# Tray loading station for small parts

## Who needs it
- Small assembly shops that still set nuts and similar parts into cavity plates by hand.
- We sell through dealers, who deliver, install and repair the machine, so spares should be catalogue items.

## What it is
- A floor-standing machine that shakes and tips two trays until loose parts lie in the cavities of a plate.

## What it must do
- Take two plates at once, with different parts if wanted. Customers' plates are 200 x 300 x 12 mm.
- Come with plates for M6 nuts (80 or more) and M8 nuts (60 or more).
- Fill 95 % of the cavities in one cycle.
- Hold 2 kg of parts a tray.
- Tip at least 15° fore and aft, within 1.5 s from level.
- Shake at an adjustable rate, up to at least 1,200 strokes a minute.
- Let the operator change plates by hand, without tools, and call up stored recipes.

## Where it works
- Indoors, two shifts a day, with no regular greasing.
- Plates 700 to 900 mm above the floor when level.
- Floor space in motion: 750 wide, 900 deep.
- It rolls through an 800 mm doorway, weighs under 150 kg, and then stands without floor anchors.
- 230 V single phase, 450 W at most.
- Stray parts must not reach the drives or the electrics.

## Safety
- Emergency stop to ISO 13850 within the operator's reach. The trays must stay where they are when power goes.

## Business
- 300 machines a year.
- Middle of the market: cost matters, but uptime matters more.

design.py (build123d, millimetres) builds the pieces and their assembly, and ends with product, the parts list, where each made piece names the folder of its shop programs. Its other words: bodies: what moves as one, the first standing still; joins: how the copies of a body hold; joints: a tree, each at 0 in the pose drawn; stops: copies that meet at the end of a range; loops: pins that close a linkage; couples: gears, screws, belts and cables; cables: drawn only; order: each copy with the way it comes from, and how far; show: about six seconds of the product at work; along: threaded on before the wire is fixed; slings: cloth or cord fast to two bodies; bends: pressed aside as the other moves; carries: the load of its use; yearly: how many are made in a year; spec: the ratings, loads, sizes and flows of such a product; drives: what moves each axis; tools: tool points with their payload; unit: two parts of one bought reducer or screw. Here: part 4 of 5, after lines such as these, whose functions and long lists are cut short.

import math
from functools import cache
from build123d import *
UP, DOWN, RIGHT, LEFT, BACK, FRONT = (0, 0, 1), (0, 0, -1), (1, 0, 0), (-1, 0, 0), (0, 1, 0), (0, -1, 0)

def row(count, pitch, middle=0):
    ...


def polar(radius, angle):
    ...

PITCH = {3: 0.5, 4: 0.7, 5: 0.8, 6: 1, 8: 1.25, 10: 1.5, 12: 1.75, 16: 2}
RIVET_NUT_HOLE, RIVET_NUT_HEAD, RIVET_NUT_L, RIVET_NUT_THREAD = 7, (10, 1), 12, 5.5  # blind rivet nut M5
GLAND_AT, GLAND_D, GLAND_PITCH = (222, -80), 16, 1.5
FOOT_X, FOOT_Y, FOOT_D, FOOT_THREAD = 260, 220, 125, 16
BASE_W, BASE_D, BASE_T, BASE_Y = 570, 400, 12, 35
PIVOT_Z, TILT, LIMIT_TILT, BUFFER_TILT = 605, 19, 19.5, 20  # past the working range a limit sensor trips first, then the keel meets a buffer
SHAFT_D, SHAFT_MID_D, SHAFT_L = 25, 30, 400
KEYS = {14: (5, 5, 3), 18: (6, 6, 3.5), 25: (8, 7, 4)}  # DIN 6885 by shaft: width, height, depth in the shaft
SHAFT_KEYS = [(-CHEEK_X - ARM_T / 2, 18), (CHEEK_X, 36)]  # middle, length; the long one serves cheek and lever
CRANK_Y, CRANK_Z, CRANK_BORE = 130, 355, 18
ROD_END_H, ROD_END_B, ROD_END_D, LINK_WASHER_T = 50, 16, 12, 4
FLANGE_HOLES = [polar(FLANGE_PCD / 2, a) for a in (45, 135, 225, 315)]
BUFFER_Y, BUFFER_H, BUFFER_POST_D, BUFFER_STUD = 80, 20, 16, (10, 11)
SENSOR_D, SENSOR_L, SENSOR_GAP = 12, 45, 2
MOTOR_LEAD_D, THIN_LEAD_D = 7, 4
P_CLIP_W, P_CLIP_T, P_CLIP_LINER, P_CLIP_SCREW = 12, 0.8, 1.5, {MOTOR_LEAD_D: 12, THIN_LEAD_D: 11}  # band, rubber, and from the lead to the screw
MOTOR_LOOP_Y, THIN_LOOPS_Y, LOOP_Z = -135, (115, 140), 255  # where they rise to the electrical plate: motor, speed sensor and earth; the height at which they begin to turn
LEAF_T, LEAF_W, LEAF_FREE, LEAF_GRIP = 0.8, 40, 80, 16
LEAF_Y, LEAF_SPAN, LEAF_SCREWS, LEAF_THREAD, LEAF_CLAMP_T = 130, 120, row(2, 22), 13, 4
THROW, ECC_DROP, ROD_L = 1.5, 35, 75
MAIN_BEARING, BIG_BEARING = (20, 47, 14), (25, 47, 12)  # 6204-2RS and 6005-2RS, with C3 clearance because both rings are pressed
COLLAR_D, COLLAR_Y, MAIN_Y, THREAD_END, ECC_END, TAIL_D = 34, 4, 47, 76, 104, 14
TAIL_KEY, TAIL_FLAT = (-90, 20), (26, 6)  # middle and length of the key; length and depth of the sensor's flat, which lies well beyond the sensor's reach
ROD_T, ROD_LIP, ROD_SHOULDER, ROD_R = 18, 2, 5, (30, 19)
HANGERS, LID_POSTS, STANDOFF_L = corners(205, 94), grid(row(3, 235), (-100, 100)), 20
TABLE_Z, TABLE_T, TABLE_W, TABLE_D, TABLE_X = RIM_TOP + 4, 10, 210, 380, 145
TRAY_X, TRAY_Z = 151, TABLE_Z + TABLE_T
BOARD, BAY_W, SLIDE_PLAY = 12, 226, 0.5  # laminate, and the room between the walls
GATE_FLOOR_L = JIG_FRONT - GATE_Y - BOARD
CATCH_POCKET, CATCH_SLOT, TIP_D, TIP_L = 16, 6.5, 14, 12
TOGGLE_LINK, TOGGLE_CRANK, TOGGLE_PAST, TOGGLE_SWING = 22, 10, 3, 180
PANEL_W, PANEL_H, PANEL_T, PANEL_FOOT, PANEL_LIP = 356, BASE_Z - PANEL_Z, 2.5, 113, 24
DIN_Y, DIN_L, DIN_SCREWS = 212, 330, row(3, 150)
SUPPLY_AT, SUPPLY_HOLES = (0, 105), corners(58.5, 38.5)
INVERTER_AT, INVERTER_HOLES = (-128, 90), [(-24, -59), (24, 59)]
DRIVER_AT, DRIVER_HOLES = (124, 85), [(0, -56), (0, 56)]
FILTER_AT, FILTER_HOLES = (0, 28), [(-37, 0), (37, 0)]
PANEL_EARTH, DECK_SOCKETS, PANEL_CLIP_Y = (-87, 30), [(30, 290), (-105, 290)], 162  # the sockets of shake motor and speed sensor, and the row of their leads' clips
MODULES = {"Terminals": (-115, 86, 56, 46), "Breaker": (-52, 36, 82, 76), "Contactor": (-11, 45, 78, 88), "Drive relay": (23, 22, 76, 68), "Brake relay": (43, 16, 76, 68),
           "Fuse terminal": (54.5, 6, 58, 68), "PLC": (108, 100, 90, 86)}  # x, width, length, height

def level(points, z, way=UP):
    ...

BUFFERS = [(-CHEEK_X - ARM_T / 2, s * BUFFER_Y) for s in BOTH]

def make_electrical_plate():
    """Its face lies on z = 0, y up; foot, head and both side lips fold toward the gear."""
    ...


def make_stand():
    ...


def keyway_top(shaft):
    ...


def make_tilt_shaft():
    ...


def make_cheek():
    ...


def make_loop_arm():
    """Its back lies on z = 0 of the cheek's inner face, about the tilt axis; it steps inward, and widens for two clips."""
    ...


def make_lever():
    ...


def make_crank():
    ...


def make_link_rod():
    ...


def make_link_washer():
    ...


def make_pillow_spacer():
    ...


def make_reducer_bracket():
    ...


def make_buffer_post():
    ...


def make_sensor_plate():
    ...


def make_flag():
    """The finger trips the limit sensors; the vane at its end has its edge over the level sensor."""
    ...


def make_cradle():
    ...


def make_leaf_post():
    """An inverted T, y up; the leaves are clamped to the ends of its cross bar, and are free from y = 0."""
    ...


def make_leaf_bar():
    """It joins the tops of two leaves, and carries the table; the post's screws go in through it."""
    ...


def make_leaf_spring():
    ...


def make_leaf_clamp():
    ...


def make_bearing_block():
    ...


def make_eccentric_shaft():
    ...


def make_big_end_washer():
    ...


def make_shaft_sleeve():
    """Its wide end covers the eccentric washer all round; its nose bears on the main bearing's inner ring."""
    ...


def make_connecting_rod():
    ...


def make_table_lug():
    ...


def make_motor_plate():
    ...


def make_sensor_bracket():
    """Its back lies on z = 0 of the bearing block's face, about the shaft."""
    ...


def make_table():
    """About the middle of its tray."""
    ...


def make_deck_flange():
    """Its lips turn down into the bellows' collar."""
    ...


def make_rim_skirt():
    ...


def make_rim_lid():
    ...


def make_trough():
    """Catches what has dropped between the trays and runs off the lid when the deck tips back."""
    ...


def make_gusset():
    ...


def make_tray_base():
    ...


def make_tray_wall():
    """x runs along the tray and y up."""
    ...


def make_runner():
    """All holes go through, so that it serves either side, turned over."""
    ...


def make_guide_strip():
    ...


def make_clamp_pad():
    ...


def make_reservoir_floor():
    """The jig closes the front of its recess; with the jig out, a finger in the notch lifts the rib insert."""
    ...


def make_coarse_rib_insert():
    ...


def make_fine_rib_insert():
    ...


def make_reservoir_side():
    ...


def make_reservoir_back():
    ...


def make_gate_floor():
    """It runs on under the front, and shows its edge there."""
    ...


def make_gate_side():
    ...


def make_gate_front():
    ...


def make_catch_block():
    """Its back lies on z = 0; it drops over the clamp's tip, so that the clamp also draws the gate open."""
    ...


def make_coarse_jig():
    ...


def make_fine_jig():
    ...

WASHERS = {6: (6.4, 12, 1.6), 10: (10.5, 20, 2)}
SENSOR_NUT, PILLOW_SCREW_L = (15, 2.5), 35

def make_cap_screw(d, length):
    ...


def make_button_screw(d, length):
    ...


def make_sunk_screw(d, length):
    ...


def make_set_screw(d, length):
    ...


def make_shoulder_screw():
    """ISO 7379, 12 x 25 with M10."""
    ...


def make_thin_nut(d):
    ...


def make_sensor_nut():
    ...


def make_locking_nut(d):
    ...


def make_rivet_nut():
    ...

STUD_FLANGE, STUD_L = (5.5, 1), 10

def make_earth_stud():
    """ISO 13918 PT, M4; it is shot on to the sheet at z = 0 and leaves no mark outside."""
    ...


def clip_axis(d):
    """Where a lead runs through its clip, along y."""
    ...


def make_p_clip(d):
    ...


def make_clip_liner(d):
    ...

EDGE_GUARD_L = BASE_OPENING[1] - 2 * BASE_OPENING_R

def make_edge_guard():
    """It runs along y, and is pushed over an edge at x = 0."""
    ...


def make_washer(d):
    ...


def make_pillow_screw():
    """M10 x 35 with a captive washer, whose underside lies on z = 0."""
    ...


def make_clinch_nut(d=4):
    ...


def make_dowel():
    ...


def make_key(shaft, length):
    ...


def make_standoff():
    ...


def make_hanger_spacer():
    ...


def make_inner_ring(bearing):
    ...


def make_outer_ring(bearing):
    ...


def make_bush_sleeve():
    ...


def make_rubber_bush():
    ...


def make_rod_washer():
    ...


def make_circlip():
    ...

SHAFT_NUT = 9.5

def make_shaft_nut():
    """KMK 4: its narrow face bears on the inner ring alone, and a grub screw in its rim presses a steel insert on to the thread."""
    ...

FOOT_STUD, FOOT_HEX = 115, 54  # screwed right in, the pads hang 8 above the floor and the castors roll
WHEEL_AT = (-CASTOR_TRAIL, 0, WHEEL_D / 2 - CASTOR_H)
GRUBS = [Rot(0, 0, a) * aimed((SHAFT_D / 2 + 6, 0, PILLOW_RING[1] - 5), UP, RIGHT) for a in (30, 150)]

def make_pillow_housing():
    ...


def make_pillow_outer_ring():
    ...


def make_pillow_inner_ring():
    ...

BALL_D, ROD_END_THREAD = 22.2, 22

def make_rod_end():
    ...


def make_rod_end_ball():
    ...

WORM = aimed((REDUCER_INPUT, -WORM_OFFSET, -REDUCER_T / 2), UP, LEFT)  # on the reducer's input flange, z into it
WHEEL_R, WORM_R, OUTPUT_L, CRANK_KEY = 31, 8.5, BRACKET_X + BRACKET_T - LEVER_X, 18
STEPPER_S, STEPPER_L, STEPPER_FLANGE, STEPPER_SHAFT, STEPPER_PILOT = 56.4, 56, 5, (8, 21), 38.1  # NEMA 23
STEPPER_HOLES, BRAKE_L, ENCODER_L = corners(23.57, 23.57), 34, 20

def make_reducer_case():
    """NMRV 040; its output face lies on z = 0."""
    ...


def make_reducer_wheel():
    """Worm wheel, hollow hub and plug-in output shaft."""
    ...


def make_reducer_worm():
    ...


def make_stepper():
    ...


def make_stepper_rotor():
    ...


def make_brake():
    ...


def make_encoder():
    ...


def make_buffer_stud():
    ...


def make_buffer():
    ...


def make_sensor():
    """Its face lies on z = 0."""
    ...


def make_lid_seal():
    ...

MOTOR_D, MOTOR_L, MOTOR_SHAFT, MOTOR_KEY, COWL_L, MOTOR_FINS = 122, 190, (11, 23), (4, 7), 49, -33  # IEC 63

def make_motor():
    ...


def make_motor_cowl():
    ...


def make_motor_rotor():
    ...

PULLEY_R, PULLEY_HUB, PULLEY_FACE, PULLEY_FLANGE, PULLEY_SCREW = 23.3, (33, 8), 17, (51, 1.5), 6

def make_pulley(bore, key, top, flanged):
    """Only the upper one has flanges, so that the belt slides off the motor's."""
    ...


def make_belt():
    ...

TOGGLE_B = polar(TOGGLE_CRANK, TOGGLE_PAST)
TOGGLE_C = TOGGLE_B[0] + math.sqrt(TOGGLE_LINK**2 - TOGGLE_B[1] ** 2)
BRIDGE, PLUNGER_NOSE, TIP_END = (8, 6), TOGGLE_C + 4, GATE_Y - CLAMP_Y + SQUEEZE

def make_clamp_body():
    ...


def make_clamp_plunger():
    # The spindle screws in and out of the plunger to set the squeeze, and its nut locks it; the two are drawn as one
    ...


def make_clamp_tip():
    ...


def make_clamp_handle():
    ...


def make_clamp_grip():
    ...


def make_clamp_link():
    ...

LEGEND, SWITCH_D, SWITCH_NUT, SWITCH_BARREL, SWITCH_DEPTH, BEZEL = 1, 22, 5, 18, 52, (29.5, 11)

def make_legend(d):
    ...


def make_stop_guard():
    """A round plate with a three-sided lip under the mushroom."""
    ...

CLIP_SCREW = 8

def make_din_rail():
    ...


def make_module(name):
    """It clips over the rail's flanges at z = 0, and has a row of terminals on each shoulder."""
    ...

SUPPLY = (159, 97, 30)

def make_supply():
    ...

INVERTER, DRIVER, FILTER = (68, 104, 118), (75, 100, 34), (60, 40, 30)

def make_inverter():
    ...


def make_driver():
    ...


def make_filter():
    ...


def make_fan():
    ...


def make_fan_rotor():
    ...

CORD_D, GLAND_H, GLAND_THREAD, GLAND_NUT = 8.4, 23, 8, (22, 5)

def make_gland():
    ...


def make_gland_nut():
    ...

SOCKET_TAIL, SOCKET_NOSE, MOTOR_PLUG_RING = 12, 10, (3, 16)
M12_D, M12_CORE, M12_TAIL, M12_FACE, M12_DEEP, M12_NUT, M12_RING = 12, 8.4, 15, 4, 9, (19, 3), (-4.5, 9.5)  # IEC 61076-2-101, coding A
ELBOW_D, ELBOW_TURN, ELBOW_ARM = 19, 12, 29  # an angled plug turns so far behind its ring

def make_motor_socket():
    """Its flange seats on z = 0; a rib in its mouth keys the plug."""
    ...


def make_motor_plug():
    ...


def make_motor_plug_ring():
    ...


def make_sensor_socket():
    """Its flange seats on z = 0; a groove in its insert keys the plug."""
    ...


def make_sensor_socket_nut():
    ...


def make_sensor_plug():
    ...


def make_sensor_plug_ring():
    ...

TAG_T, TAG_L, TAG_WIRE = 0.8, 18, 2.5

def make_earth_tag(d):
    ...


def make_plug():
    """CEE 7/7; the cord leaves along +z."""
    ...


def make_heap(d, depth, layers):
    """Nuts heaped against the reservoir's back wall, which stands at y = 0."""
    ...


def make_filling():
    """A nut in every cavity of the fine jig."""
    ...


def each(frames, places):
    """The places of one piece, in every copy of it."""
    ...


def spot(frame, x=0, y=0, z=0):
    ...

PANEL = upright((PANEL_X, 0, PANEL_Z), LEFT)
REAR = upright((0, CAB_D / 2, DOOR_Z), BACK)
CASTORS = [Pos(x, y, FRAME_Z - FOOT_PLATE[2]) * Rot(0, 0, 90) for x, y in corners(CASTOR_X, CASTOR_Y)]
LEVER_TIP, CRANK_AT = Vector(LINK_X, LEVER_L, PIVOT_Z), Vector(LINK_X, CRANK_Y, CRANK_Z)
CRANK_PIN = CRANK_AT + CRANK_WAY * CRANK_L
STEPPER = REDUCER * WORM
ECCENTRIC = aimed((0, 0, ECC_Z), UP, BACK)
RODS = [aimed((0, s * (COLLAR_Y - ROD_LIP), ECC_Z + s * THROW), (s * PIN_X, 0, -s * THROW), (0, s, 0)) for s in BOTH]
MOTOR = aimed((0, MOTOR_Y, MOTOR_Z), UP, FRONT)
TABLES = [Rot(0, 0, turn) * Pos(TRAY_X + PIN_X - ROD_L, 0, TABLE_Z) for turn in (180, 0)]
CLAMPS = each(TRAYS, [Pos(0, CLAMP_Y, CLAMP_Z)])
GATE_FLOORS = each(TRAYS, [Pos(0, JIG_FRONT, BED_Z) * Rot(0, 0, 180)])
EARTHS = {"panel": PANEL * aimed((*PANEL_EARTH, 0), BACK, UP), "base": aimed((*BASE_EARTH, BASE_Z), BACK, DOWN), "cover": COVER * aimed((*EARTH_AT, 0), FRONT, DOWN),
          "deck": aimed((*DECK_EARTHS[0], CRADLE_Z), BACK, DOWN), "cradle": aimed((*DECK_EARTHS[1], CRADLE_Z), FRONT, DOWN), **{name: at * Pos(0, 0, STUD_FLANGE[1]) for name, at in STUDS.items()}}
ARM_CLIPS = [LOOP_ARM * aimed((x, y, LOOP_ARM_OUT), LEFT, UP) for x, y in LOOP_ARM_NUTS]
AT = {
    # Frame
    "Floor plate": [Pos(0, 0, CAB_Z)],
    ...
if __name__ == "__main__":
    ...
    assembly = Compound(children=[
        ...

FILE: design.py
        AT["Stop guard"][0] * make_stop_guard(),  # Stop guard-1
        AT["Power legend"][0] * make_legend(58),  # Power legend-1
        *[at * make_rivet_nut() for at in AT["Rivet nut"]],  # Rivet nut
        AT["Electrical plate"][0] * make_electrical_plate(),  # Electrical plate-1
        *[at * make_button_screw(5, 16) for at in AT["Electrical plate screw"]],  # Electrical plate screw
        *[at * make_clinch_nut() for at in AT["Electrical plate nut"]],  # Electrical plate nut
        *[at * make_cap_screw(4, 20) for at in AT["Plate head screw"]],  # Plate head screw
        AT["DIN rail"][0] * make_din_rail(),  # DIN rail-1
        *[at * make_button_screw(4, 8) for at in AT["DIN rail screw"]],  # DIN rail screw
        AT["Terminals"][0] * make_module("Terminals"),  # Terminals-1
        AT["Breaker"][0] * make_module("Breaker"),  # Breaker-1
        AT["Contactor"][0] * make_module("Contactor"),  # Contactor-1
        AT["Drive relay"][0] * make_module("Drive relay"),  # Drive relay-1
        AT["Brake relay"][0] * make_module("Brake relay"),  # Brake relay-1
        AT["Fuse terminal"][0] * make_module("Fuse terminal"),  # Fuse terminal-1
        AT["PLC"][0] * make_module("PLC"),  # PLC-1
        AT["Power supply"][0] * make_supply(),  # Power supply-1
        *[at * make_cap_screw(3, 6) for at in AT["Supply screw"]],  # Supply screw
        AT["Inverter"][0] * make_inverter(),  # Inverter-1
        AT["Stepper driver"][0] * make_driver(),  # Stepper driver-1
        AT["Mains filter"][0] * make_filter(),  # Mains filter-1
        *[at * make_button_screw(4, 10) for at in AT["Unit screw"]],  # Unit screw
        AT["Fan"][0] * make_fan(),  # Fan-1
        AT["Fan rotor"][0] * make_fan_rotor(),  # Fan rotor-1
        *[at * make_button_screw(4, 35) for at in AT["Fan screw"]],  # Fan screw
        *[at * make_locking_nut(4) for at in AT["Fan nut"]],  # Fan nut
        AT["Cable gland"][0] * make_gland(),  # Cable gland-1
        AT["Gland nut"][0] * make_gland_nut(),  # Gland nut-1
        *[at * make_gland() for at in AT["Lead gland"]],  # Lead gland
        AT["Motor socket"][0] * make_motor_socket(),  # Motor socket-1
        AT["Motor socket nut"][0] * make_gland_nut(),  # Motor socket nut-1
        AT["Motor plug"][0] * make_motor_plug(),  # Motor plug-1
        AT["Motor plug ring"][0] * make_motor_plug_ring(),  # Motor plug ring-1
        AT["Sensor socket"][0] * make_sensor_socket(),  # Sensor socket-1
        AT["Sensor socket nut"][0] * make_sensor_socket_nut(),  # Sensor socket nut-1
        AT["Sensor plug"][0] * make_sensor_plug(),  # Sensor plug-1
        AT["Sensor plug ring"][0] * make_sensor_plug_ring(),  # Sensor plug ring-1
        AT["Loop arm"][0] * make_loop_arm(),  # Loop arm-1
        *[at * make_button_screw(5, 10) for at in AT["Loop arm screw"]],  # Loop arm screw
        AT["Motor lead clip"][0] * make_p_clip(MOTOR_LEAD_D),  # Motor lead clip-1
        AT["Motor lead liner"][0] * make_clip_liner(MOTOR_LEAD_D),  # Motor lead liner-1
        *[at * make_p_clip(THIN_LEAD_D) for at in AT["Thin lead clip"]],  # Thin lead clip
        *[at * make_clip_liner(THIN_LEAD_D) for at in AT["Thin lead liner"]],  # Thin lead liner
        *[at * make_clinch_nut(5) for at in AT["Lead clip nut"]],  # Lead clip nut
        *[at * make_button_screw(5, 10) for at in AT["Lead clip screw"]],  # Lead clip screw
        AT["Edge guard"][0] * make_edge_guard(),  # Edge guard-1
        AT["Mains plug"][0] * make_plug(),  # Mains plug-1
        *[at * make_earth_stud() for at in AT["Earth stud"]],  # Earth stud
        *[at * make_earth_tag(4) for at in AT["Stud earth tag"]],  # Stud earth tag
        *[at * make_locking_nut(4) for at in AT["Stud nut"]],  # Stud nut
        *[at * make_earth_tag(4) for at in AT["Earth tag"]],  # Earth tag
        *[at * make_button_screw(4, 8) for at in AT["Earth screw"]],  # Earth screw
        AT["Base earth tag"][0] * make_earth_tag(5),  # Base earth tag-1
        AT["Base earth screw"][0] * make_button_screw(5, 10),  # Base earth screw-1
        AT["Cover earth screw"][0] * make_button_screw(4, 10),  # Cover earth screw-1
        AT["Cover earth nut"][0] * make_locking_nut(4),  # Cover earth nut-1
        *[at * make_stand() for at in AT["Stand"]],  # Stand
        *[at * make_cap_screw(10, 30) for at in AT["Stand screw"]],  # Stand screw
        *[at * make_dowel() for at in AT["Stand dowel"]],  # Stand dowel
        *[at * make_pillow_housing() for at in AT["Pillow block"]],  # Pillow block
        *[at * make_pillow_outer_ring() for at in AT["Pillow outer ring"]],  # Pillow outer ring
        *[at * make_pillow_inner_ring() for at in AT["Pillow inner ring"]],  # Pillow inner ring
        *[at * make_set_screw(6, 6) for at in AT["Pillow set screw"]],  # Pillow set screw
        *[at * make_pillow_spacer() for at in AT["Pillow spacer"]],  # Pillow spacer
        *[at * make_dowel() for at in AT["Pillow dowel"]],  # Pillow dowel
        *[at * make_pillow_screw() for at in AT["Pillow screw"]],  # Pillow screw
        AT["Tilt shaft"][0] * make_tilt_shaft(),  # Tilt shaft-1
        AT["Short key"][0] * make_key(SHAFT_D, SHAFT_KEYS[0][1]),  # Short key-1
        AT["Long key"][0] * make_key(SHAFT_D, SHAFT_KEYS[1][1]),  # Long key-1
        *[at * make_cheek() for at in AT["Cheek"]],  # Cheek
        AT["Lever"][0] * make_lever(),  # Lever-1
        AT["Crank"][0] * make_crank(),  # Crank-1
        *[at * make_cap_screw(8, 40) for at in AT["Pinch screw"]],  # Pinch screw
        AT["Flag"][0] * make_flag(),  # Flag-1
        *[at * make_button_screw(5, 10) for at in AT["Flag screw"]],  # Flag screw
        AT["Link rod"][0] * make_link_rod(),  # Link rod-1
        *[at * make_rod_end() for at in AT["Rod end"]],  # Rod end
        *[at * make_thin_nut(ROD_END_D) for at in AT["Jam nut"]],  # Jam nut
        *[at * make_rod_end_ball() for at in AT["Rod end ball"]],  # Rod end ball
        *[at * make_link_washer() for at in AT["Link washer"]],  # Link washer
        *[at * make_shoulder_screw() for at in AT["Link screw"]],  # Link screw
        AT["Reducer bracket"][0] * make_reducer_bracket(),  # Reducer bracket-1
        *[at * make_cap_screw(8, 12) for at in AT["Crank stop"]],  # Crank stop
        *[at * make_cap_screw(8, 25) for at in AT["Bracket screw"]],  # Bracket screw
        *[at * make_dowel() for at in AT["Bracket dowel"]],  # Bracket dowel
        AT["Reducer case"][0] * make_reducer_case(),  # Reducer case-1
        AT["Worm wheel"][0] * make_reducer_wheel(),  # Worm wheel-1
        AT["Worm"][0] * make_reducer_worm(),  # Worm-1
        *[at * make_sunk_screw(6, 25) for at in AT["Reducer screw"]],  # Reducer screw
        AT["Crank key"][0] * make_key(CRANK_BORE, CRANK_KEY),  # Crank key-1
        AT["Tilt motor"][0] * make_stepper(),  # Tilt motor-1
        AT["Tilt rotor"][0] * make_stepper_rotor(),  # Tilt rotor-1
        AT["Tilt brake"][0] * make_brake(),  # Tilt brake-1
        AT["Tilt encoder"][0] * make_encoder(),  # Tilt encoder-1
        *[at * make_cap_screw(5, 12) for at in AT["Tilt motor screw"]],  # Tilt motor screw
        *[at * make_buffer_post() for at in AT["Buffer post"]],  # Buffer post
        *[at * make_buffer_stud() for at in AT["Buffer stud"]],  # Buffer stud
        *[at * make_buffer() for at in AT["Buffer"]],  # Buffer
        AT["Sensor plate"][0] * make_sensor_plate(),  # Sensor plate-1
        *[at * make_button_screw(5, 10) for at in AT["Sensor plate screw"]],  # Sensor plate screw
        *[at * make_sensor() for at in AT["Tilt sensor"]],  # Tilt sensor
        *[at * make_sensor_nut() for at in AT["Tilt sensor nut"]],  # Tilt sensor nut
        AT["Cradle"][0] * make_cradle(),  # Cradle-1
        *[at * make_cap_screw(8, 30) for at in AT["Cradle screw"]],  # Cradle screw
        *[at * make_dowel() for at in AT["Cradle dowel"]],  # Cradle dowel
        *[at * make_bearing_block() for at in AT["Bearing block"]],  # Bearing block
        *[at * make_inner_ring(MAIN_BEARING) for at in AT["Main inner ring"]],  # Main inner ring
        *[at * make_outer_ring(MAIN_BEARING) for at in AT["Main outer ring"]],  # Main outer ring
        AT["Eccentric shaft"][0] * make_eccentric_shaft(),  # Eccentric shaft-1
        *[at * make_shaft_sleeve() for at in AT["Shaft sleeve"]],  # Shaft sleeve
        *[at * make_shaft_nut() for at in AT["Shaft nut"]],  # Shaft nut
        AT["Pulley key"][0] * make_key(TAIL_D, TAIL_KEY[1]),  # Pulley key-1
        *[at * make_connecting_rod() for at in AT["Connecting rod"]],  # Connecting rod
        *[at * make_inner_ring(BIG_BEARING) for at in AT["Big end inner ring"]],  # Big end inner ring
        *[at * make_outer_ring(BIG_BEARING) for at in AT["Big end outer ring"]],  # Big end outer ring
        *[at * make_circlip() for at in AT["Big end circlip"]],  # Big end circlip
        *[at * make_big_end_washer() for at in AT["Big end washer"]],  # Big end washer
        *[at * make_bush_sleeve() for at in AT["Small end sleeve"]],  # Small end sleeve
        *[at * make_rubber_bush() for at in AT["Small end bush"]],  # Small end bush
        *[at * make_rod_washer() for at in AT["Rod washer"]],  # Rod washer
        *[at * make_cap_screw(10, 40) for at in AT["Rod screw"]],  # Rod screw
        *[at * make_table_lug() for at in AT["Table lug"]],  # Table lug
        AT["Motor plate"][0] * make_motor_plate(),  # Motor plate-1
        *[at * make_washer(6) for at in AT["Motor plate washer"]],  # Motor plate washer
        *[at * make_cap_screw(6, 25) for at in AT["Motor plate screw"]],  # Motor plate screw
        AT["Shake motor"][0] * make_motor(),  # Shake motor-1
        AT["Motor cowl"][0] * make_motor_cowl(),  # Motor cowl-1
        AT["Shake rotor"][0] * make_motor_rotor(),  # Shake rotor-1
        *[at * make_sunk_screw(5, 16) for at in AT["Shake motor screw"]],  # Shake motor screw
        AT["Shaft pulley"][0] * make_pulley(TAIL_D, KEYS[TAIL_D][0], keyway_top(TAIL_D), flanged=True),  # Shaft pulley-1
        AT["Motor pulley"][0] * make_pulley(MOTOR_SHAFT[0], MOTOR_KEY[0], MOTOR_KEY[1] + 0.3, flanged=False),  # Motor pulley-1
        *[at * make_set_screw(5, PULLEY_SCREW) for at in AT["Pulley set screw"]],  # Pulley set screw
        AT["Belt"][0] * make_belt(),  # Belt-1
        AT["Sensor bracket"][0] * make_sensor_bracket(),  # Sensor bracket-1
        *[at * make_cap_screw(6, 12) for at in AT["Sensor bracket screw"]],  # Sensor bracket screw
        AT["Speed sensor"][0] * make_sensor(),  # Speed sensor-1
        *[at * make_sensor_nut() for at in AT["Speed sensor nut"]],  # Speed sensor nut
        *[at * make_leaf_post() for at in AT["Leaf post"]],  # Leaf post
        *[at * make_cap_screw(6, 30) for at in AT["Leaf post screw"]],  # Leaf post screw
        *[at * make_leaf_bar() for at in AT["Leaf bar"]],  # Leaf bar
        *[at * make_leaf_spring() for at in AT["Leaf spring"]],  # Leaf spring
        *[at * make_leaf_clamp() for at in AT["Leaf clamp"]],  # Leaf clamp
        *[at * make_cap_screw(5, 16) for at in AT["Leaf screw"]],  # Leaf screw
        AT["Deck flange"][0] * make_deck_flange(),  # Deck flange-1
        *[at * make_hanger_spacer() for at in AT["Hanger spacer"]],  # Hanger spacer
        *[at * make_cap_screw(5, 45) for at in AT["Hanger screw"]],  # Hanger screw
        *[at * make_locking_nut(5) for at in AT["Hanger nut"]],  # Hanger nut
        *[at * make_standoff() for at in AT["Standoff"]],  # Standoff
        AT["Rim skirt"][0] * make_rim_skirt(),  # Rim skirt-1
        AT["Rim lid"][0] * make_rim_lid(),  # Rim lid-1
        *[at * make_button_screw(4, 8) for at in AT["Lid screw"]],  # Lid screw
        *[at * make_lid_seal() for at in AT["Lid seal"]],  # Lid seal
        AT["Trough"][0] * make_trough(),  # Trough-1
        *[at * make_gusset() for at in AT["Gusset"]],  # Gusset
        *[at * make_table() for at in AT["Table"]],  # Table
        *[at * make_cap_screw(5, 16) for at in AT["Table screw"]],  # Table screw
        *[at * make_sunk_screw(6, 25) for at in AT["Lug screw"]],  # Lug screw
        *[at * make_dowel() for at in AT["Lug dowel"]],  # Lug dowel
        *[at * make_dowel() for at in AT["Tray dowel"]],  # Tray dowel
        *[at * make_tray_base() for at in AT["Tray base"]],  # Tray base
        *[at * make_sunk_screw(6, 20) for at in AT["Tray screw"]],  # Tray screw
        *[at * make_tray_wall() for at in AT["Tray wall"]],  # Tray wall
        *[at * make_sunk_screw(4, 20) for at in AT["Wall screw"]],  # Wall screw
        *[at * make_runner() for at in AT["Runner"]],  # Runner
        *[at * make_guide_strip() for at in AT["Guide strip"]],  # Guide strip
        *[at * make_sunk_screw(4, 40) for at in AT["Guide screw"]],  # Guide screw
        *[at * make_clamp_pad() for at in AT["Clamp pad"]],  # Clamp pad
        *[at * make_sunk_screw(4, 16) for at in AT["Pad screw"]],  # Pad screw
        *[at * make_reservoir_floor() for at in AT["Reservoir floor"]],  # Reservoir floor
        AT["Coarse rib insert"][0] * make_coarse_rib_insert(),  # Coarse rib insert-1
        AT["Fine rib insert"][0] * make_fine_rib_insert(),  # Fine rib insert-1
        *[at * make_reservoir_side() for at in AT["Reservoir side"]],  # Reservoir side
        *[at * make_reservoir_back() for at in AT["Reservoir back"]],  # Reservoir back
        *[at * make_sunk_screw(4, 20) for at in AT["Reservoir floor screw"]],  # Reservoir floor screw
        *[at * make_sunk_screw(4, 20) for at in AT["Reservoir back screw"]],  # Reservoir back screw
        *[at * make_sunk_screw(4, 25) for at in AT["Reservoir screw"]],  # Reservoir screw
        *[at * make_gate_floor() for at in AT["Gate floor"]],  # Gate floor
        *[at * make_gate_side() for at in AT["Gate side"]],  # Gate side
        *[at * make_gate_front() for at in AT["Gate front"]],  # Gate front
        *[at * make_sunk_screw(4, 20) for at in AT["Gate floor screw"]],  # Gate floor screw
        *[at * make_sunk_screw(4, 20) for at in AT["Gate front screw"]],  # Gate front screw
        *[at * make_catch_block() for at in AT["Catch block"]],  # Catch block
        *[at * make_sunk_screw(4, 20) for at in AT["Catch screw"]],  # Catch screw
        *[at * make_clamp_body() for at in AT["Clamp body"]],  # Clamp body
        *[at * make_clamp_plunger() for at in AT["Clamp plunger"]],  # Clamp plunger
        *[at * make_clamp_handle() for at in AT["Clamp handle"]],  # Clamp handle
        *[at * make_clamp_tip() for at in AT["Clamp tip"]],  # Clamp tip
        *[at * make_thin_nut(6) for at in AT["Spindle nut"]],  # Spindle nut
        *[at * make_clamp_grip() for at in AT["Clamp grip"]],  # Clamp grip
        *[at * make_clamp_link() for at in AT["Clamp link"]],  # Clamp link
        *[at * make_cap_screw(4, 20) for at in AT["Clamp screw"]],  # Clamp screw
        AT["Coarse jig"][0] * make_coarse_jig(),  # Coarse jig-1
        AT["Fine jig"][0] * make_fine_jig(),  # Fine jig-1
        AT["Heap of large nuts"][0] * make_heap(8, 155, 2),  # Heap of large nuts-1
        AT["Heap of small nuts"][0] * make_heap(6, 105, 2),  # Heap of small nuts-1
        AT["Aligned nuts"][0] * make_filling(),  # Aligned nuts-1
    ])


# ---------------------------------------------------------------- Product


def copies(*names):
    return [f"{name}-{k + 1}" for name in names for k in range(len(AT[name]))]


def of(k, *names, shares=2):
    """The copies that belong to one of two (or more) like assemblies."""
    return [copy for name in names for count in [len(AT[name]) // shares] for copy in copies(name)[k * count:(k + 1) * count]]


def made(material, finish, *names):
    return {name: {"folder": name.lower().replace(" ", "_"), "material": material, "finish": finish} for name in names}


def bought(label, material, finish, grams, *threads, **more):
    return {"bought": label, "material": material, "finish": finish, "grams": grams, **({"threads": list(threads)} if threads else {}), **more}


def thread(d, start, end, male=False, pitch=None):
    return {"male": male, "d": d, "pitch": pitch or PITCH[d], "from": list(start), "to": list(end)}


def threads_in(d, places, depth):
    return [thread(d, spot(at), spot(at, z=-depth)) for at in places]


def along_z(d, start, end, male=False, pitch=None):
    return thread(d, (0, 0, start), (0, 0, end), male, pitch)


WHITE, BLACK, ZINC, ALU, ORANGE = "#eceeec paint", "#1c1c1e paint", "zinc steel", "aluminium", "#e8783c plastic"
S235, DC01, AL6061, PHENOLIC = "mild steel S235", "steel DC01", "aluminium 6061-T6", "phenolic laminate"
STANDARD = {
    "CLINCH M4": ["Door nut", "Cover nut", "Lower bellows nut", "Upper bellows nut", "Electrical plate nut"],
    "CLINCH M5": ["Lead clip nut"],
    "ISO2338 6x16": ["Stand dowel", "Pillow dowel", "Bracket dowel", "Cradle dowel", "Lug dowel", "Tray dowel"],
    "ISO4026 M5x6": ["Pulley set screw"],
    "ISO4026 M6x6": ["Pillow set screw"],
    "ISO4035 M6": ["Spindle nut"],
    "ISO4035 M12": ["Jam nut"],
    "ISO4035 M16": ["Foot nut"],
    "ISO4762 M3x6": ["Supply screw"],
    "ISO4762 M4x20": ["Clip screw", "Plate head screw", "Clamp screw"],
    "ISO4762 M5x12": ["Shoulder plate screw", "Tilt motor screw"],
    "ISO4762 M5x16": ["Leaf screw", "Table screw"],
    "ISO4762 M5x45": ["Hanger screw"],
    "ISO4762 M6x12": ["Castor screw", "Sensor bracket screw"],
    "ISO4762 M6x25": ["Motor plate screw"],
    "ISO4762 M6x30": ["Leaf post screw"],
    "ISO4762 M8x12": ["Crank stop"],
    "ISO4762 M8x25": ["Bracket screw"],
    "ISO4762 M8x30": ["Cradle screw"],
    "ISO4762 M8x40": ["Pinch screw"],
    "ISO4762 M10x30": ["Stand screw"],
    "ISO4762 M10x40": ["Rod screw"],
    "ISO7089 M6": ["Motor plate washer"],
    "ISO7380 M4x6": ["Door screw", "Cover screw"],
    "ISO7380 M4x8": ["Lower bellows screw", "Upper bellows screw", "DIN rail screw", "Earth screw", "Lid screw"],
    "ISO7380 M4x10": ["Cover earth screw", "Unit screw"],
    "ISO7380 M4x35": ["Fan screw"],
    "ISO7380 M5x10": ["Loop arm screw", "Lead clip screw", "Base earth screw", "Flag screw", "Sensor plate screw"],
    "ISO7380 M5x16": ["Electrical plate screw"],
    "ISO10511 M4": ["Stud nut", "Fan nut", "Cover earth nut"],
    "ISO7040 M5": ["Hanger nut"],
    "ISO10642 M4x16": ["Pad screw"],
    "ISO10642 M4x20": ["Wall screw", "Reservoir floor screw", "Reservoir back screw", "Gate floor screw", "Gate front screw", "Catch screw"],
    "ISO10642 M4x25": ["Reservoir screw"],
    "ISO10642 M4x40": ["Guide screw"],
    "ISO10642 M5x16": ["Shake motor screw"],
    "ISO10642 M6x20": ["Tray screw"],
    "ISO10642 M6x25": ["Reducer screw", "Lug screw"],
    "ISO10642 M10x25": ["Base screw"],
}
CASTOR = "swivel castor, top plate 60 x 60, 50 x 20 nylon, 50 kg"
PILLOW = "UCP205 pillow block bearing unit, bore 25, with set screws and two locating holes"
MAIN_UNIT = "deep groove ball bearing 6204-2RS C3, 20 x 47 x 14"
BIG_END_UNIT = "deep groove ball bearing 6005-2RS C3, 25 x 47 x 12"
ROD_END = "rod end bearing SI12, female M12, lined"
WORM_BOX = "worm gearbox reducer NMRV 040, 50:1, 40 N m, NEMA 23 input, output shaft 18"
SERVO = "closed-loop stepper motor NEMA 23, 1.2 N m, 24 V 4 A, with 24 V spring brake and 1000-line encoder"
INDUCTION = "three-phase induction motor, IEC frame 63 B14, 230 V 180 W, 1350 rpm, with cable gland"
RUBBER_BUSH = "bonded rubber bush 10 x 25 x 18, inner sleeve 20 long, steel sleeves"
CONNECTOR = "circular connector M16, keyed, 3 poles and earth, 250 V 10 A"
M12_SOCKET, M12_PLUG = "panel socket of a sensor connector M12, coding A, 4 poles, 4 A", "angled cable plug of a sensor connector M12, coding A, 4 poles, 4 A"
TOGGLE = "push-pull toggle clamp, 20 mm stroke, 900 N, with M6 spindle"
HMI = "7 inch touch panel HMI 24 V 7 W"
FAN = "cabinet fan 120 x 25, 24 V 4 W"
BUFFER = "rubber buffer 25 x 20 with one stud M6 x 18"
PROXIMITY = "inductive proximity sensor M12 x 45, 4 mm, PNP, 24 V"
GLAND = "nylon cable gland M16 x 1.5 with strain relief, for cables of 4.5 to 10 mm"
OPERATORS = {  # label, bezel, button
    "Start": ("industrial push button 22 mm, momentary, 1 NO, lit 24 V, green", "#1fa85c plastic", "#7df5b4 plastic"),
    "Reset": ("industrial push button 22 mm, momentary, 1 NO, lit 24 V, amber", "chrome", "#ffb81e plastic"),
    "Stop": ("mushroom emergency stop switch 40, for a 22 mm hole, twist release, 2 NC, 24 V", "black plastic", "#b81c30 plastic"),
    "Power": ("rotary power switch 22 mm, 2 positions, 2 poles, 230 V 10 A", "black plastic", "black plastic"),
}

PIECES = {
    **made(S235, "dark grey paint", "Post", "Side rail", "Cross rail", "Foot plate", "Top pad"),
    **made(DC01, "dark grey paint", "Floor plate"),
    **made(DC01, WHITE, "Shell", "Shoulder", "Neck", "Neck flange", "Recess panel", "Recess side", "Door", "Rear cover", "Rim skirt", "Rim lid", "Trough", "Gusset"),
    **made(DC01, BLACK, "Bellows strip"),
    **made("galvanised steel DX51D", ZINC, "Electrical plate", "Deck flange", "Sensor plate", "Sensor bracket", "Flag", "Loop arm"),
    **made(S235, "blackened steel", "Base plate", "Lever", "Crank", "Leaf clamp"),
    **made("stainless spring steel 301", "stainless steel", "Leaf spring"),
    **made("steel C45", "blackened steel", "Tilt shaft", "Link rod"),
    **made("alloy steel 42CrMo4", "ground steel", "Eccentric shaft"),
    **made("free-cutting steel 11SMnPb30", "blackened steel", "Link washer", "Buffer post", "Shaft sleeve", "Big end washer", "Pillow spacer"),
    **made(AL6061, ALU, "Cheek", "Reducer bracket", "Cradle", "Bearing block", "Connecting rod", "Table lug", "Motor plate", "Catch block", "Leaf post", "Leaf bar"),
    **made(AL6061, "black anodised aluminium", "Stand", "Table"),
    **made(PHENOLIC, ORANGE, "Tray base", "Tray wall", "Runner", "Guide strip", "Clamp pad", "Reservoir floor", "Coarse rib insert", "Fine rib insert", "Reservoir side", "Reservoir back",
           "Gate floor", "Gate side", "Gate front", "Coarse jig", "Fine jig"),
    **{name: {"bought": label} for label, names in STANDARD.items() for name in names},
    **{name: {"bought": "ISO10642 M4x20", "finish": ZINC} for name in ("Gate front screw", "Catch screw")},
    "Pad screw": {"bought": "ISO10642 M4x16", "finish": ZINC},
    "Clamp screw": {"bought": "ISO4762 M4x20", "finish": ZINC},
    "Foot": bought("levelling foot 125, M16, with rubber sole", "cast iron", BLACK, 1500, along_z(FOOT_THREAD, FOOT_HEX, FOOT_STUD, True)),
    "Castor plate": bought(CASTOR, ZINC, ZINC, 86),
    "Castor fork": bought(CASTOR, ZINC, ZINC, 93),
    "Castor wheel": bought(CASTOR, "PA6", "#2e2c2a plastic", 40),
    "Bellows": bought("rectangular bellows 528 x 436, 12 pleats, coated polyester", "fabric", "#0e0e10 fabric", 700, flexible=True),
    "Lid seal": bought("self-adhesive felt strip 6 x 5, cut to a frame", "felt", "black fabric", 8),
    "Touch panel": bought(HMI, "ABS V0", "#262a33 plastic", 520),
    "Display": bought(HMI, "glass", "#cfe2ff plastic", 60),
    "Touch panel clip": bought("panel mounting clip, M4", "PA6", "grey plastic", 4, thread(4, (CLIP_SCREW, 0, -6), (CLIP_SCREW, 0, -18))),
    **{f"{name} {part}": piece for name, (label, bezel, button) in OPERATORS.items() for part, piece in {
        "bezel": bought(label, "PA6", bezel, 12, along_z(SWITCH_D, 0, -SWITCH_BARREL, True, 1.5)),
        "button": bought(label, "PC", button, 5),
        "contacts": bought(label, "PA6-GF30 V0", "grey plastic", 28),
        "nut": bought(label, "PA6", "grey plastic", 3, along_z(SWITCH_D, 0, SWITCH_NUT, pitch=1.5))}.items()},
    "Start legend": bought("legend ring 56 for 22 mm switches", "PC", "#18a85a plastic", 3),
    "Power legend": bought("legend ring 58 for 22 mm switches", "PC", "#d8c81e plastic", 3),
    "Stop guard": bought("guard plate 62 with lip, for 22 mm emergency stops", "PA6", "#f0c01a plastic", 10),
    "Rivet nut": bought("blind rivet nut M5, flat head, sheet 0.5-3, steel", ZINC, ZINC, 2, along_z(5, RIVET_NUT_THREAD - RIVET_NUT_L, -RIVET_NUT_L)),
    "DIN rail": bought("top-hat rail 35 x 7.5, 330 long", ZINC, ZINC, 110),
    "Terminals": bought("clip-on terminal blocks 2.5 mm2: L, N and twelve PE, with end clamps", "PA6-GF30 V0", "grey plastic", 160),
    "Breaker": bought("clip-on circuit breaker, 2 poles, C6, 230 V", "PA6-GF30 V0", "white plastic", 220),
    "Contactor": bought("clip-on contactor 9 A, 3 poles and a mirror contact, coil 24 V", "PA6-GF30 V0", "dark grey plastic", 380),
    "Drive relay": bought("clip-on relay with force-guided contacts, 6 A at 24 V DC, 3 NO and 1 NC, coil 24 V", "PA6-GF30 V0", "yellow plastic", 90),
    "Brake relay": bought("clip-on relay 8 A, coil 24 V, with diode", "PA6-GF30 V0", "blue plastic", 60),
    "Fuse terminal": bought("clip-on fuse terminal block with a slow cartridge of 2 A, 24 V", "PA6-GF30 V0", "black plastic", 20),
    "PLC": bought("clip-on PLC controller 24 V, 14 inputs, 10 transistor outputs, RS-485", "PC-ABS V0", "light grey plastic", 450),
    "Power supply": bought("enclosed power supply 24 V 150 W, 6.5 A, 159 x 97 x 30", ALU, ALU, 480, *threads_in(3, level(SUPPLY_HOLES, 0, DOWN), 4)),
    "Inverter": bought("frequency inverter 0.4 kW, 230 V single phase in, 3 x 230 V 2.5 A out", "PC-ABS V0", "dark grey plastic", 800),
    "Stepper driver": bought("closed-loop stepper driver 24 V, 6 A peak", ALU, BLACK, 280),
    "Mains filter": bought("mains filter 250 V 6 A", ZINC, ZINC, 160),
    "Fan": bought(FAN, "PBT-GF30", "black plastic", 101),
    "Fan rotor": bought(FAN, "PBT-GF30", "dark grey plastic", 70),
    **{name: bought(GLAND, "PA6", "black plastic", 6, along_z(GLAND_D, 0, -GLAND_THREAD, True, GLAND_PITCH)) for name in ("Cable gland", "Lead gland")},
    "Gland nut": bought(GLAND, "PA6", "black plastic", 2, along_z(GLAND_D, 0, GLAND_NUT[1], pitch=GLAND_PITCH)),
    "Motor socket": bought(f"panel socket of a {CONNECTOR}", "PA6-GF30 V0", "black plastic", 8, along_z(GLAND_D, 0, -SOCKET_TAIL, True, GLAND_PITCH), along_z(GLAND_D, 2, SOCKET_NOSE, True, GLAND_PITCH)),
    "Motor socket nut": bought("lock nut M16 x 1.5, 22 across flats", "PA6", "black plastic", 2, along_z(GLAND_D, 0, GLAND_NUT[1], pitch=GLAND_PITCH)),
    "Motor plug": bought(f"angled cable plug of a {CONNECTOR}", "PA6-GF30 V0", "black plastic", 13),
    "Motor plug ring": bought(f"angled cable plug of a {CONNECTOR}", "PA6-GF30 V0", "black plastic", 4, along_z(GLAND_D, MOTOR_PLUG_RING[0], SOCKET_NOSE, pitch=GLAND_PITCH)),
    "Sensor socket": bought(M12_SOCKET, "brass C360", "nickel", 21, along_z(GLAND_D, 0, -M12_TAIL, True, GLAND_PITCH), along_z(M12_D, M12_FACE - M12_DEEP, M12_FACE, pitch=1)),
    "Sensor socket nut": bought(M12_SOCKET, "brass C360", "nickel", 2.8, along_z(GLAND_D, 0, M12_NUT[1], pitch=GLAND_PITCH)),
    "Sensor plug": bought(M12_PLUG, "PA6", "black plastic", 9.3),
    "Sensor plug ring": bought(M12_PLUG, "brass C360", "nickel", 13.5, along_z(M12_D, M12_RING[0], M12_FACE, True, 1)),
    **{f"{name} lead {part}": bought(f"rubber-lined steel cable clip for a lead of {d}, 12 wide, hole 5.3", material, finish, grams)
       for name, d, band, liner in (("Motor", MOTOR_LEAD_D, 4.7, 0.8), ("Thin", THIN_LEAD_D, 3.9, 0.5)) for part, material, finish, grams in (("clip", ZINC, ZINC, band), ("liner", "rubber", "black rubber", liner))},
    "Edge guard": bought(f"push-on edge protector with steel clip core, for 10 to 12 mm, cut {EDGE_GUARD_L} long", "rubber EPDM", "black rubber", 40),
    "Earth stud": bought("weld stud M4 x 10, ISO 13918 PT, steel 4.8, copper plated", S235, "copper plated steel", 0.88, along_z(4, 2, STUD_L, True)),
    "Mains plug": bought("earthed mains plug 230 V 16 A, moulded on a cord 3 x 1.5 mm2", "PVC", "black plastic", 377),
    **{name: bought("earth ring terminal M4, crimped, 1.5 mm2", "copper", "tin", 0.8) for name in ("Earth tag", "Stud earth tag")},
    "Base earth tag": bought("earth ring terminal M5, crimped, 1.5 mm2", "copper", "tin", 0.9),
    "Pillow block": bought(PILLOW, "cast iron", "green paint", 610),
    "Pillow outer ring": bought(PILLOW, "bearing steel 100Cr6", "bright steel", 105),
    "Pillow inner ring": bought(PILLOW, "bearing steel 100Cr6", "bright steel", 86, *threads_in(6, [at * Pos(0, 0, -1.6) for at in GRUBS], 4.4)),
    "Pillow screw": bought("socket cap screw M10 x 35 with captive washer 20, 8.8", "bolt steel 23MnB4", "blackened steel", 35, along_z(10, 0, WASHERS[10][2] - PILLOW_SCREW_L, True)),
    "Short key": bought("parallel key DIN6885 A 8 x 7 x 18, steel C45", "steel C45", "bright steel", 7),
    "Long key": bought("parallel key DIN6885 A 8 x 7 x 36, steel C45", "steel C45", "bright steel", 15),
    "Crank key": bought("parallel key DIN6885 A 6 x 6 x 18, steel C45", "steel C45", "bright steel", 5),
    "Pulley key": bought("parallel key DIN6885 A 5 x 5 x 20, steel C45", "steel C45", "bright steel", 4),
    "Rod end": bought(ROD_END, ZINC, ZINC, 81, along_z(ROD_END_D, -ROD_END_H, ROD_END_THREAD - ROD_END_H)),
    "Rod end ball": bought(ROD_END, "bearing steel 100Cr6", "chrome", 26),
    "Link screw": bought("shoulder screw 12 x 25, M10, ISO 7379, 12.9", "alloy steel 42CrMo4", "blackened steel", 44, along_z(10, -3, -16, True)),
    "Reducer case": bought(WORM_BOX, "aluminium A380", "#2f5fa8 paint", 1350, *threads_in(6, level(FLANGE_HOLES, 0), 12), *threads_in(5, each([WORM], level(STEPPER_HOLES, 0, DOWN)), 10)),
    "Worm wheel": bought(WORM_BOX, "steel C45", "bright steel", 950),
    "Worm": bought(WORM_BOX, "case-hardening steel 16MnCr5", "bright steel", 200),
    "Tilt motor": bought(SERVO, "steel", BLACK, 520),
    "Tilt rotor": bought(SERVO, "steel", "bright steel", 220),
    "Tilt brake": bought(SERVO, "steel", ZINC, 380),
    "Tilt encoder": bought(SERVO, "PC", "black plastic", 60),
    "Buffer stud": bought(BUFFER, ZINC, ZINC, 11, along_z(6, 0, -18, True)),
    "Buffer": bought(BUFFER, "rubber NR", "black rubber", 10),
    **{name: bought(PROXIMITY + lead, "brass C360", "nickel", 25, along_z(SENSOR_D, -1, 5 - SENSOR_L, True, 1)) for name, lead in (("Tilt sensor", ""), ("Speed sensor", ", with drag-chain lead"))},
    **{name: bought("hex lock nut M12x1, 15 across flats, 2.5 high", "brass C360", "nickel", 2, along_z(SENSOR_D, 0, SENSOR_NUT[1], pitch=1)) for name in ("Tilt sensor nut", "Speed sensor nut")},
    "Main inner ring": bought(MAIN_UNIT, "bearing steel 100Cr6", "bright steel", 36),
    "Main outer ring": bought(MAIN_UNIT, "bearing steel 100Cr6", "bright steel", 70),
    "Big end inner ring": bought(BIG_END_UNIT, "bearing steel 100Cr6", "bright steel", 29),
    "Big end outer ring": bought(BIG_END_UNIT, "bearing steel 100Cr6", "bright steel", 51),
    "Shaft nut": bought("shaft lock nut KMK 4, M20 x 1, 32 x 9.5, with locking insert and grub screw", "steel C45", "blackened steel", 30, along_z(MAIN_BEARING[0], 0, SHAFT_NUT, pitch=1)),
    "Big end circlip": bought("bore circlip DIN 472 47 x 1.75, groove 49.5 x 1.85", "spring steel", "blackened steel", 6.5, flexible=True),
    "Small end sleeve": bought(RUBBER_BUSH, "steel", ZINC, 15),
    "Small end bush": bought(RUBBER_BUSH, "steel", ZINC, 23),
    "Rod washer": bought("large or penny washer ISO7093 M10, 30 x 2.5, zinc steel", ZINC, ZINC, 12),
    "Shake motor": bought(INDUCTION, ALU, "grey paint", 3100, *threads_in(5, level(FLANGE_HOLES, 0), 10)),
    "Motor cowl": bought(INDUCTION, "mild steel", BLACK, 130),
    "Shake rotor": bought(INDUCTION, "steel C45", "bright steel", 1070),
    **{name: bought(f"timing pulley HTD 5M, 30 teeth, 15 mm belt, bore {bore}, keyway, {flanges}", AL6061, ALU, 95, thread(5, (0, bore / 2, PULLEY_HUB[1] / 2), (0, PULLEY_HUB[0] / 2, PULLEY_HUB[1] / 2)))
       for name, bore, flanges in (("Shaft pulley", TAIL_D, "two flanges"), ("Motor pulley", MOTOR_SHAFT[0], "no flanges"))},
    "Belt": bought("timing belt HTD 5M, 15 wide, endless, 475 long, 95 teeth", "rubber", "black rubber", 24, flexible=True),
    "Hanger spacer": bought("aluminium round spacer M5 x 20, plain, outside 10", ALU, ALU, 3),
    "Standoff": bought("brass standoff M4 x 20, male and female", "brass C360", "brass", 7, along_z(4, -1, -8, True), along_z(4, STANDOFF_L, STANDOFF_L - 8)),
    "Clamp body": bought(TOGGLE, ZINC, ZINC, 85),
    "Clamp plunger": bought(TOGGLE, ZINC, ZINC, 36, thread(6, (0, PLUNGER_NOSE, 0), (0, TIP_END - 4, 0), True)),
    "Clamp handle": bought(TOGGLE, ZINC, ZINC, 32),
    "Clamp link": bought(TOGGLE, ZINC, ZINC, 4),
    "Clamp tip": bought("urethane spindle tip 14 x 12, M6", "TPU", "#1c2fa0 plastic", 2, along_z(6, 0, TIP_L - 4)),
    "Clamp grip": bought(TOGGLE, "PVC", "#d81840 plastic", 8),
    "Heap of large nuts": bought("loose M8 nuts, the work", "steel", "blackened steel", 900, prop=True),
    "Heap of small nuts": bought("loose M6 nuts, the work", "steel", ZINC, 600, prop=True),
    "Aligned nuts": bought("M6 nuts in their cavities, the work", "steel", ZINC, 220, prop=True),
}
PIECES["Leaf spring"]["flexible"] = True
PIECES["Buffer post"]["threads"] = [along_z(BUFFER_STUD[0], -2.5, -BUFFER_STUD[1], True)]
PIECES["Base plate"]["threads"] = threads_in(BUFFER_STUD[0], level(BUFFERS, BASE_T), BASE_T)

SIDES = ("left", "right")
TRAY_PIECES = ("Table", "Table screw", "Leaf bar", "Table lug", "Lug screw", "Lug dowel", "Rod screw", "Rod washer", "Small end sleeve", "Tray dowel", "Tray base", "Tray screw", "Tray wall",
               "Wall screw", "Runner", "Guide strip", "Guide screw", "Clamp pad", "Pad screw", "Reservoir side", "Reservoir back", "Reservoir floor screw", "Reservoir back screw", "Reservoir screw",
               "Clamp body", "Clamp screw")
FLOORS, RIBS = copies("Reservoir floor"), copies("Coarse rib insert", "Fine rib insert")
WORK = (["Coarse jig-1", "Heap of large nuts-1"], ["Fine jig-1", "Heap of small nuts-1", "Aligned nuts-1"])

BODIES = {
    "frame": ["Base plate-1"],
    "deck": copies("Cradle", "Cradle screw", "Cradle dowel", "Tilt shaft", "Short key", "Long key", "Cheek", "Lever", "Flag", "Flag screw", "Pillow inner ring", "Pillow set screw", "Pillow spacer", "Bearing block", "Main outer ring",
                   "Motor plate", "Motor plate washer", "Motor plate screw", "Shake motor", "Motor cowl", "Shake motor screw", "Belt", "Sensor bracket", "Sensor bracket screw", "Speed sensor", "Speed sensor nut", "Leaf post",
                   "Leaf post screw", "Leaf spring", "Deck flange", "Hanger spacer", "Hanger screw", "Hanger nut", "Standoff", "Rim skirt", "Rim lid", "Lid screw", "Lid seal", "Trough", "Gusset", "Bellows", "Upper bellows nut",
                   "Upper bellows screw", "Loop arm", "Loop arm screw")
            + of(0, "Leaf clamp", "Leaf screw", "Thin lead clip", "Thin lead liner") + copies("Lead clip nut")[:2] + copies("Lead clip screw")[:2]
            + copies("Pinch screw")[:3] + of(0, "Rod end ball", "Link washer", "Link screw") + copies("Earth tag")[2:] + copies("Earth screw")[1:] + of(3, "Earth stud", "Stud earth tag", "Stud nut", shares=4),
    "crank": copies("Crank", "Crank key", "Worm wheel") + ["Pinch screw-4"] + of(1, "Rod end ball", "Link washer", "Link screw"),
    "link": copies("Link rod", "Rod end", "Jam nut"),
    "tilt rotor": copies("Tilt rotor", "Worm"),
    "eccentric": copies("Eccentric shaft", "Shaft sleeve", "Shaft nut", "Main inner ring", "Big end inner ring", "Big end washer", "Pulley key", "Shaft pulley") + ["Pulley set screw-1"],
    "shake rotor": copies("Shake rotor", "Motor pulley") + ["Pulley set screw-2"],
    **{f"{side} {name}": members for k, side in enumerate(SIDES) for name, members in {
        "rod": of(k, "Connecting rod", "Big end outer ring", "Big end circlip", "Small end bush"),
        "tray": of(k, *TRAY_PIECES) + of(2 + k, "Leaf clamp", "Leaf screw", shares=4) + [FLOORS[k], RIBS[k]] + WORK[k],
        "gate": of(k, "Gate floor", "Gate side", "Gate front", "Gate floor screw", "Gate front screw", "Catch block", "Catch screw"),
        "plunger": of(k, "Clamp plunger", "Clamp tip", "Spindle nut"),
        "handle": of(k, "Clamp handle", "Clamp grip"),
        "toggle": of(k, "Clamp link")}.items()},
    **{f"{name.lower()} {k + 1}": [copy] for name in ("Castor fork", "Castor wheel") for k, copy in enumerate(copies(name))},
}


def pairs(kind, first, second):
    """Joins each of the first copies to its share of the second."""
    return [[a, second[k * len(second) // len(first)], kind] for k, a in enumerate(first)]


POSTS, SIDE_RAILS, CROSS_RAILS = copies("Post"), copies("Side rail"), copies("Cross rail")
# Every screw of the base plate, the linkage, the deck and the trays that has no locking nut goes in with medium threadlocker; these are listed as plain threads
JOINS = [
    *pairs("weld", POSTS, SIDE_RAILS[:2]), *pairs("weld", POSTS, SIDE_RAILS[2:]), *pairs("weld", POSTS, CROSS_RAILS[:2] * 2),
    *pairs("weld", SIDE_RAILS[2:], CROSS_RAILS[2:3]), *pairs("weld", POSTS[1::2], CROSS_RAILS[3:]),
    *pairs("weld", copies("Foot plate"), POSTS), *pairs("weld", copies("Foot plate"), CROSS_RAILS[:2] * 2), *pairs("weld", copies("Top pad"), SIDE_RAILS[2:]), *pairs("weld", SIDE_RAILS[:2] + CROSS_RAILS[:2], ["Floor plate-1"]),
    *pairs("weld", copies("Shoulder", "Recess panel", "Recess side"), ["Shell-1"]), *pairs("weld", copies("Recess side"), ["Recess panel-1"]), *pairs("weld", copies("Shoulder", "Neck flange"), ["Neck-1"]),
    *pairs("weld", copies("Rim lid", "Trough", "Gusset"), ["Rim skirt-1"]), *pairs("weld", copies("Gusset"), ["Trough-1"]), *pairs("weld", copies("Earth stud"), copies("Shell", "Door", "Rim lid")),
    *pairs("press", copies("Lower bellows nut"), ["Neck flange-1"]), *pairs("press", copies("Upper bellows nut"), ["Deck flange-1"]), *pairs("press", copies("Electrical plate nut"), ["Electrical plate-1"]),
    *pairs("press", copies("Door nut", "Cover nut"), ["Shell-1"]), *pairs("press", copies("Stand dowel", "Bracket dowel"), ["Base plate-1"]), *pairs("press", copies("Cradle dowel"), ["Cradle-1"]),
    *pairs("press", copies("Lug dowel"), copies("Table lug")), *pairs("press", copies("Tray dowel"), copies("Table")), *pairs("press", copies("Pillow dowel"), copies("Stand")),
    *pairs("press", copies("Link washer"), copies("Lever", "Crank")), *pairs("press", copies("Main inner ring", "Big end inner ring"), ["Eccentric shaft-1"]), *pairs("glue", copies("Lid seal"), ["Rim lid-1"]),
    *pairs("press", copies("Lead clip nut")[:2], ["Loop arm-1"]), *pairs("press", copies("Lead clip nut")[2:], ["Electrical plate-1"]), ["Edge guard-1", "Base plate-1", "clamp"],
    *pairs("press", copies("Main outer ring"), copies("Bearing block")), *pairs("crimp", copies("Rivet nut"), SIDE_RAILS[:1]),
    *[join for kind, name in (("press", "Big end outer ring"), ("snap", "Big end circlip"), ("press", "Small end bush")) for join in pairs(kind, copies(name), copies("Connecting rod"))],
    *pairs("clamp", copies("Cheek", "Lever"), ["Tilt shaft-1"]), ["Crank-1", "Worm wheel-1", "clamp"],
    *pairs("snap", copies(*MODULES), ["DIN rail-1"]), *pairs("clamp", copies("Touch panel clip"), ["Touch panel-1"]), ["Display-1", "Touch panel-1", "glue"],
    *[[WORK[k][0], runner, "rests"] for k in range(2) for runner in of(k, "Runner")],
    *pairs("rests", RIBS, FLOORS), *pairs("rests", copies("Heap of large nuts", "Heap of small nuts"), RIBS), ["Aligned nuts-1", "Fine jig-1", "rests"],
]


def hinge(name, on, moves, at, axis, **more):
    return {"name": name, "type": "hinge", "on": on, "moves": moves, "at": list(at), "axis": list(axis), **more}


def slide(name, on, moves, at, axis, low, high, **more):
    return {"name": name, "type": "slide", "on": on, "moves": moves, "at": list(at), "axis": list(axis), "range": [low, high], **more}


# A tray's slide is the sway of its four leaves.
# A shut clamp stands 3 degrees past dead centre, and the squeezed tip presses its handle on to the stop.
JOINTS = [
    hinge("tilt", "frame", "deck", (0, 0, PIVOT_Z), RIGHT, range=[-TILT, TILT]),
    hinge("crank", "frame", "crank", CRANK_AT, RIGHT),
    hinge("link", "crank", "link", CRANK_PIN, RIGHT),
    hinge("tilt rotor", "frame", "tilt rotor", spot(STEPPER), BACK),
    hinge("shake", "deck", "eccentric", spot(ECCENTRIC), BACK),
    hinge("shake rotor", "deck", "shake rotor", spot(MOTOR), BACK),
    *[joint for k, side in enumerate(SIDES) for joint in (
        hinge(f"{side} rod", "eccentric", f"{side} rod", spot(RODS[k], z=ROD_T / 2), BACK),
        slide(f"{side} tray", "deck", f"{side} tray", spot(TABLES[k], TABLE_X - TRAY_X, LEAF_Y, -LEAF_GRIP / 2), RIGHT, -THROW - 0.1, THROW + 0.1),
        hinge(f"{side} clamp", f"{side} tray", f"{side} handle", spot(CLAMPS[k]), LEFT, range=[0, TOGGLE_SWING], holds_by=of(k, "Clamp handle", "Clamp body")),
        hinge(f"{side} toggle", f"{side} handle", f"{side} toggle", spot(CLAMPS[k], 0, *TOGGLE_B), RIGHT),
        slide(f"{side} plunger", f"{side} tray", f"{side} plunger", spot(CLAMPS[k], y=TOGGLE_C), FRONT, -0.1, 2 * TOGGLE_CRANK + 0.1),
        slide(f"{side} gate", f"{side} tray", f"{side} gate", spot(GATE_FLOORS[k], y=GATE_FLOOR_L / 2, z=BOARD / 2), FRONT, -0.1, 2 * TOGGLE_CRANK + 0.1, lifts_off=True))],
    *[joint for n, at in enumerate(CASTORS, 1) for joint in (hinge(f"castor swivel {n}", "frame", f"castor fork {n}", spot(at), UP), hinge(f"castor wheel {n}", f"castor fork {n}", f"castor wheel {n}", spot(at, *WHEEL_AT), RIGHT))],
]

# Supply rails
# 230 V, 6 A: cord, terminals, breaker, power switch, filter; from there the 24 V supply and, through the contactor, the inverter. Each leg is 2 x 0.75 mm2.
# 3 x 230 V, 2.5 A: inverter to the shake motor (1.1 A), by a screened four-core drag-chain cable; its M16 plug sits behind the electrical plate.
# 24 V, fused at 2 A, always on: supply, fuse terminal, PLC (0.3 A), and from its terminals the fan (0.2 A), touch panel (0.3 A), coils, button lamps and four sensors; the speed sensor has an M12 plug.
# 24 V, 6.5 A, through the drive relay, in 0.75 mm2: stepper driver (3 A in, 6 A peak to the tilt motor; it also feeds and reads the encoder) and brake relay (0.3 A to the brake).
# The stop button's first contact lies in the coil circuit of contactor and drive relay: it cuts both drives, and the brake falls in. Its second opens the enable inputs of inverter and driver.
# The PLC refuses a reset until the NC contacts of contactor and drive relay show that both have opened.
# PLC inputs: start, reset, stop, that feedback, three tilt sensors, speed sensor. Outputs: step and direction, brake relay, contactor with drive relay, lamps; RS-485 to inverter and touch panel.
# Earth: a lead from the terminals to each of filter, supply, inverter, electrical plate, base plate with frame, deck, shell, both doors and rear cover, and from the deck to the rim; paint and anodising are masked under the tags.
# The shake motor's earth core and screen end on the inverter's earth terminal. Doors and cover carry only their earth leads, which are long enough to lay them aside. No wire reaches tables or trays.
# The leads of shake motor, speed sensor and deck earth are made for constant flexing. Each hangs from a gland or clip on the deck to a clip on the electrical plate, and bends to no less than 7.5 diameters.
# The fixed runs are tied to frame and plate every 100 mm, and end in the units' own screw terminals or plugs; ties, cores and those plugs aren't drawn


def waypoints(body, through):
    return [[body, [round(v, 2) for v in p], [round(v, 3) for v in way]] for p, way in through]


def rounded(body, points, radius):
    """A run of straights with a bend of the radius at every corner."""
    points = [Vector(p) for p in points]
    ways = [(b - a).normalized() for a, b in zip(points, points[1:])]
    through = [(points[0], ways[0])]
    for corner, before, after in zip(points[1:], ways, ways[1:]):
        lead = radius * math.tan(math.radians(before.get_angle(after)) / 2)
        through += [(corner - before * lead, before), (corner + after * lead, after)]
    return waypoints(body, through + [(points[-1], ways[-1])])


def cable(d, finish, *points, body="frame"):
    return {"d": d, "finish": finish, "through": rounded(body, points, 3.4 * d)}


def hanging(d, finish, deck, clip, *onward):
    """It leaves the deck straight down, turns in a half circle, rises through its clip and runs on fixed."""
    down, up = Vector(*deck[-1][:2], LOOP_Z), Vector(*spot(clip, *clip_axis(d))[:2], LOOP_Z)
    across = up - down
    loop = [(down, Vector(DOWN)), (down + across / 2 + Vector(DOWN) * across.length / 2, across.normalized())]
    return {"d": d, "finish": finish, "through": rounded("deck", deck, 3.4 * d) + waypoints("frame", loop) + rounded("frame", [up, up + Vector(0, 0, 75), *onward], 3.4 * d)}


def on_panel(x, y, out):
    return spot(PANEL, x, y, out)


def wired(*points):
    """A run over the electrical plate, in its coordinates."""
    return [on_panel(*p) for p in points]


def port(name, x, side, out):
    """A terminal on the lower (-1) or upper (1) side of a module."""
    return MODULES[name][0] + x, DIN_Y + side * MODULES[name][2] / 2, out


def via_row(at, y):
    """From a terminal straight up or down to y."""
    return at, (at[0], y, at[2])


def lifted(at, out):
    """From a terminal straight out from the plate."""
    return at, (*at[:2], out)


def lane(a, b, y):
    return wired(*via_row(a, y), *via_row(b, y)[::-1])


def round_edge(x, y, out):
    """Past a side edge of the plate, to the mechanism's side."""
    return wired((x, y, out), (x, y, -50))


def from_floor(behind, y):
    """Along the floor to the rear edge of the plate, up behind it, and round to the gear's side."""
    x, edge, z = on_panel(-185, y, -behind)
    return (x, edge, 150), (x, edge, z), on_panel(-185, y, 30)


def away(frame, x, y, z, far):
    return spot(frame, x, y, z), spot(frame, x, y, z - far)


def below(frame, x, y, z, far):
    return spot(frame, x, y, z), spot(frame, x, y - far, z)


def tag(name):
    return spot(EARTHS[name], TAG_L, 0, TAG_WIRE), spot(EARTHS[name], TAG_L + 14, 0, TAG_WIRE)


def to_terminals(x, side, out, y):
    return wired(*via_row(port("Terminals", x, side, out), y)[::-1])


MAINS, DC, SIGNAL, EARTH, MOTOR_LEAD = "black rubber", "blue plastic", "grey plastic", "#7fb820 plastic", "#e07018 plastic"
SUPPLY_END = [(SUPPLY_AT[0] + SUPPLY[0] / 2 - 8, SUPPLY_AT[1] + y, SUPPLY[2] - 13) for y in row(7, 9.5, -12)]  # L, N, earth, then 24 V
FAN_END = [via_row(port("PLC", -36.5, -1, 60), 140), lifted(SUPPLY_END[3], 80)]  # plus, behind the fuse, and minus
DRIVER_END = [(DRIVER_AT[0] + 6 - DRIVER[0] / 2, DRIVER_AT[1] + y, DRIVER[2]) for y in (33, 9, -9, -33)]  # control, encoder, motor, supply
FILTER_END = [(FILTER_AT[0] + x, FILTER_AT[1] + y, FILTER[2]) for x, y in ((20, 0), (0, -10), (-12, 8), (-24, -4))]  # in, out, out, earth
INVERTER_END = [(INVERTER_AT[0] + x, INVERTER_AT[1] + INVERTER[1] / 2, out) for x, out in ((26, 72), (-12, 62), (8, 41))]  # mains, motor, earth
STEPPER_END = [spot(STEPPER, 0, -r, z) for r, z in ((STEPPER_S / 2, 10 - STEPPER_L), (28, -STEPPER_L - 22), (25, -STEPPER_L - BRAKE_L - 10))]  # motor, brake, encoder
SOCKET_END = [(*at, tail - PANEL_T) for at, tail in zip(DECK_SOCKETS, (SOCKET_TAIL, M12_TAIL))]
FLOOR, GLAND_END = CORD_D / 2, spot(REAR, *GLAND_AT)
BUNDLE = [polar(2.1, a) for a in (-120, 0, 120)]  # three leads in one gland


def clipped(k, top):
    """From the height top, down through a clip on the loop arm."""
    x, y, z = spot(ARM_CLIPS[k], *clip_axis(THIN_LEAD_D))
    return (x, y, top), (x, y, z - P_CLIP_W)


def plugged(plug, ring, far):
    """From so far below, up into an angled plug."""
    return [spot(plug, ELBOW_ARM + x, 0, ring[1] + ELBOW_TURN) for x in (far, 0)]
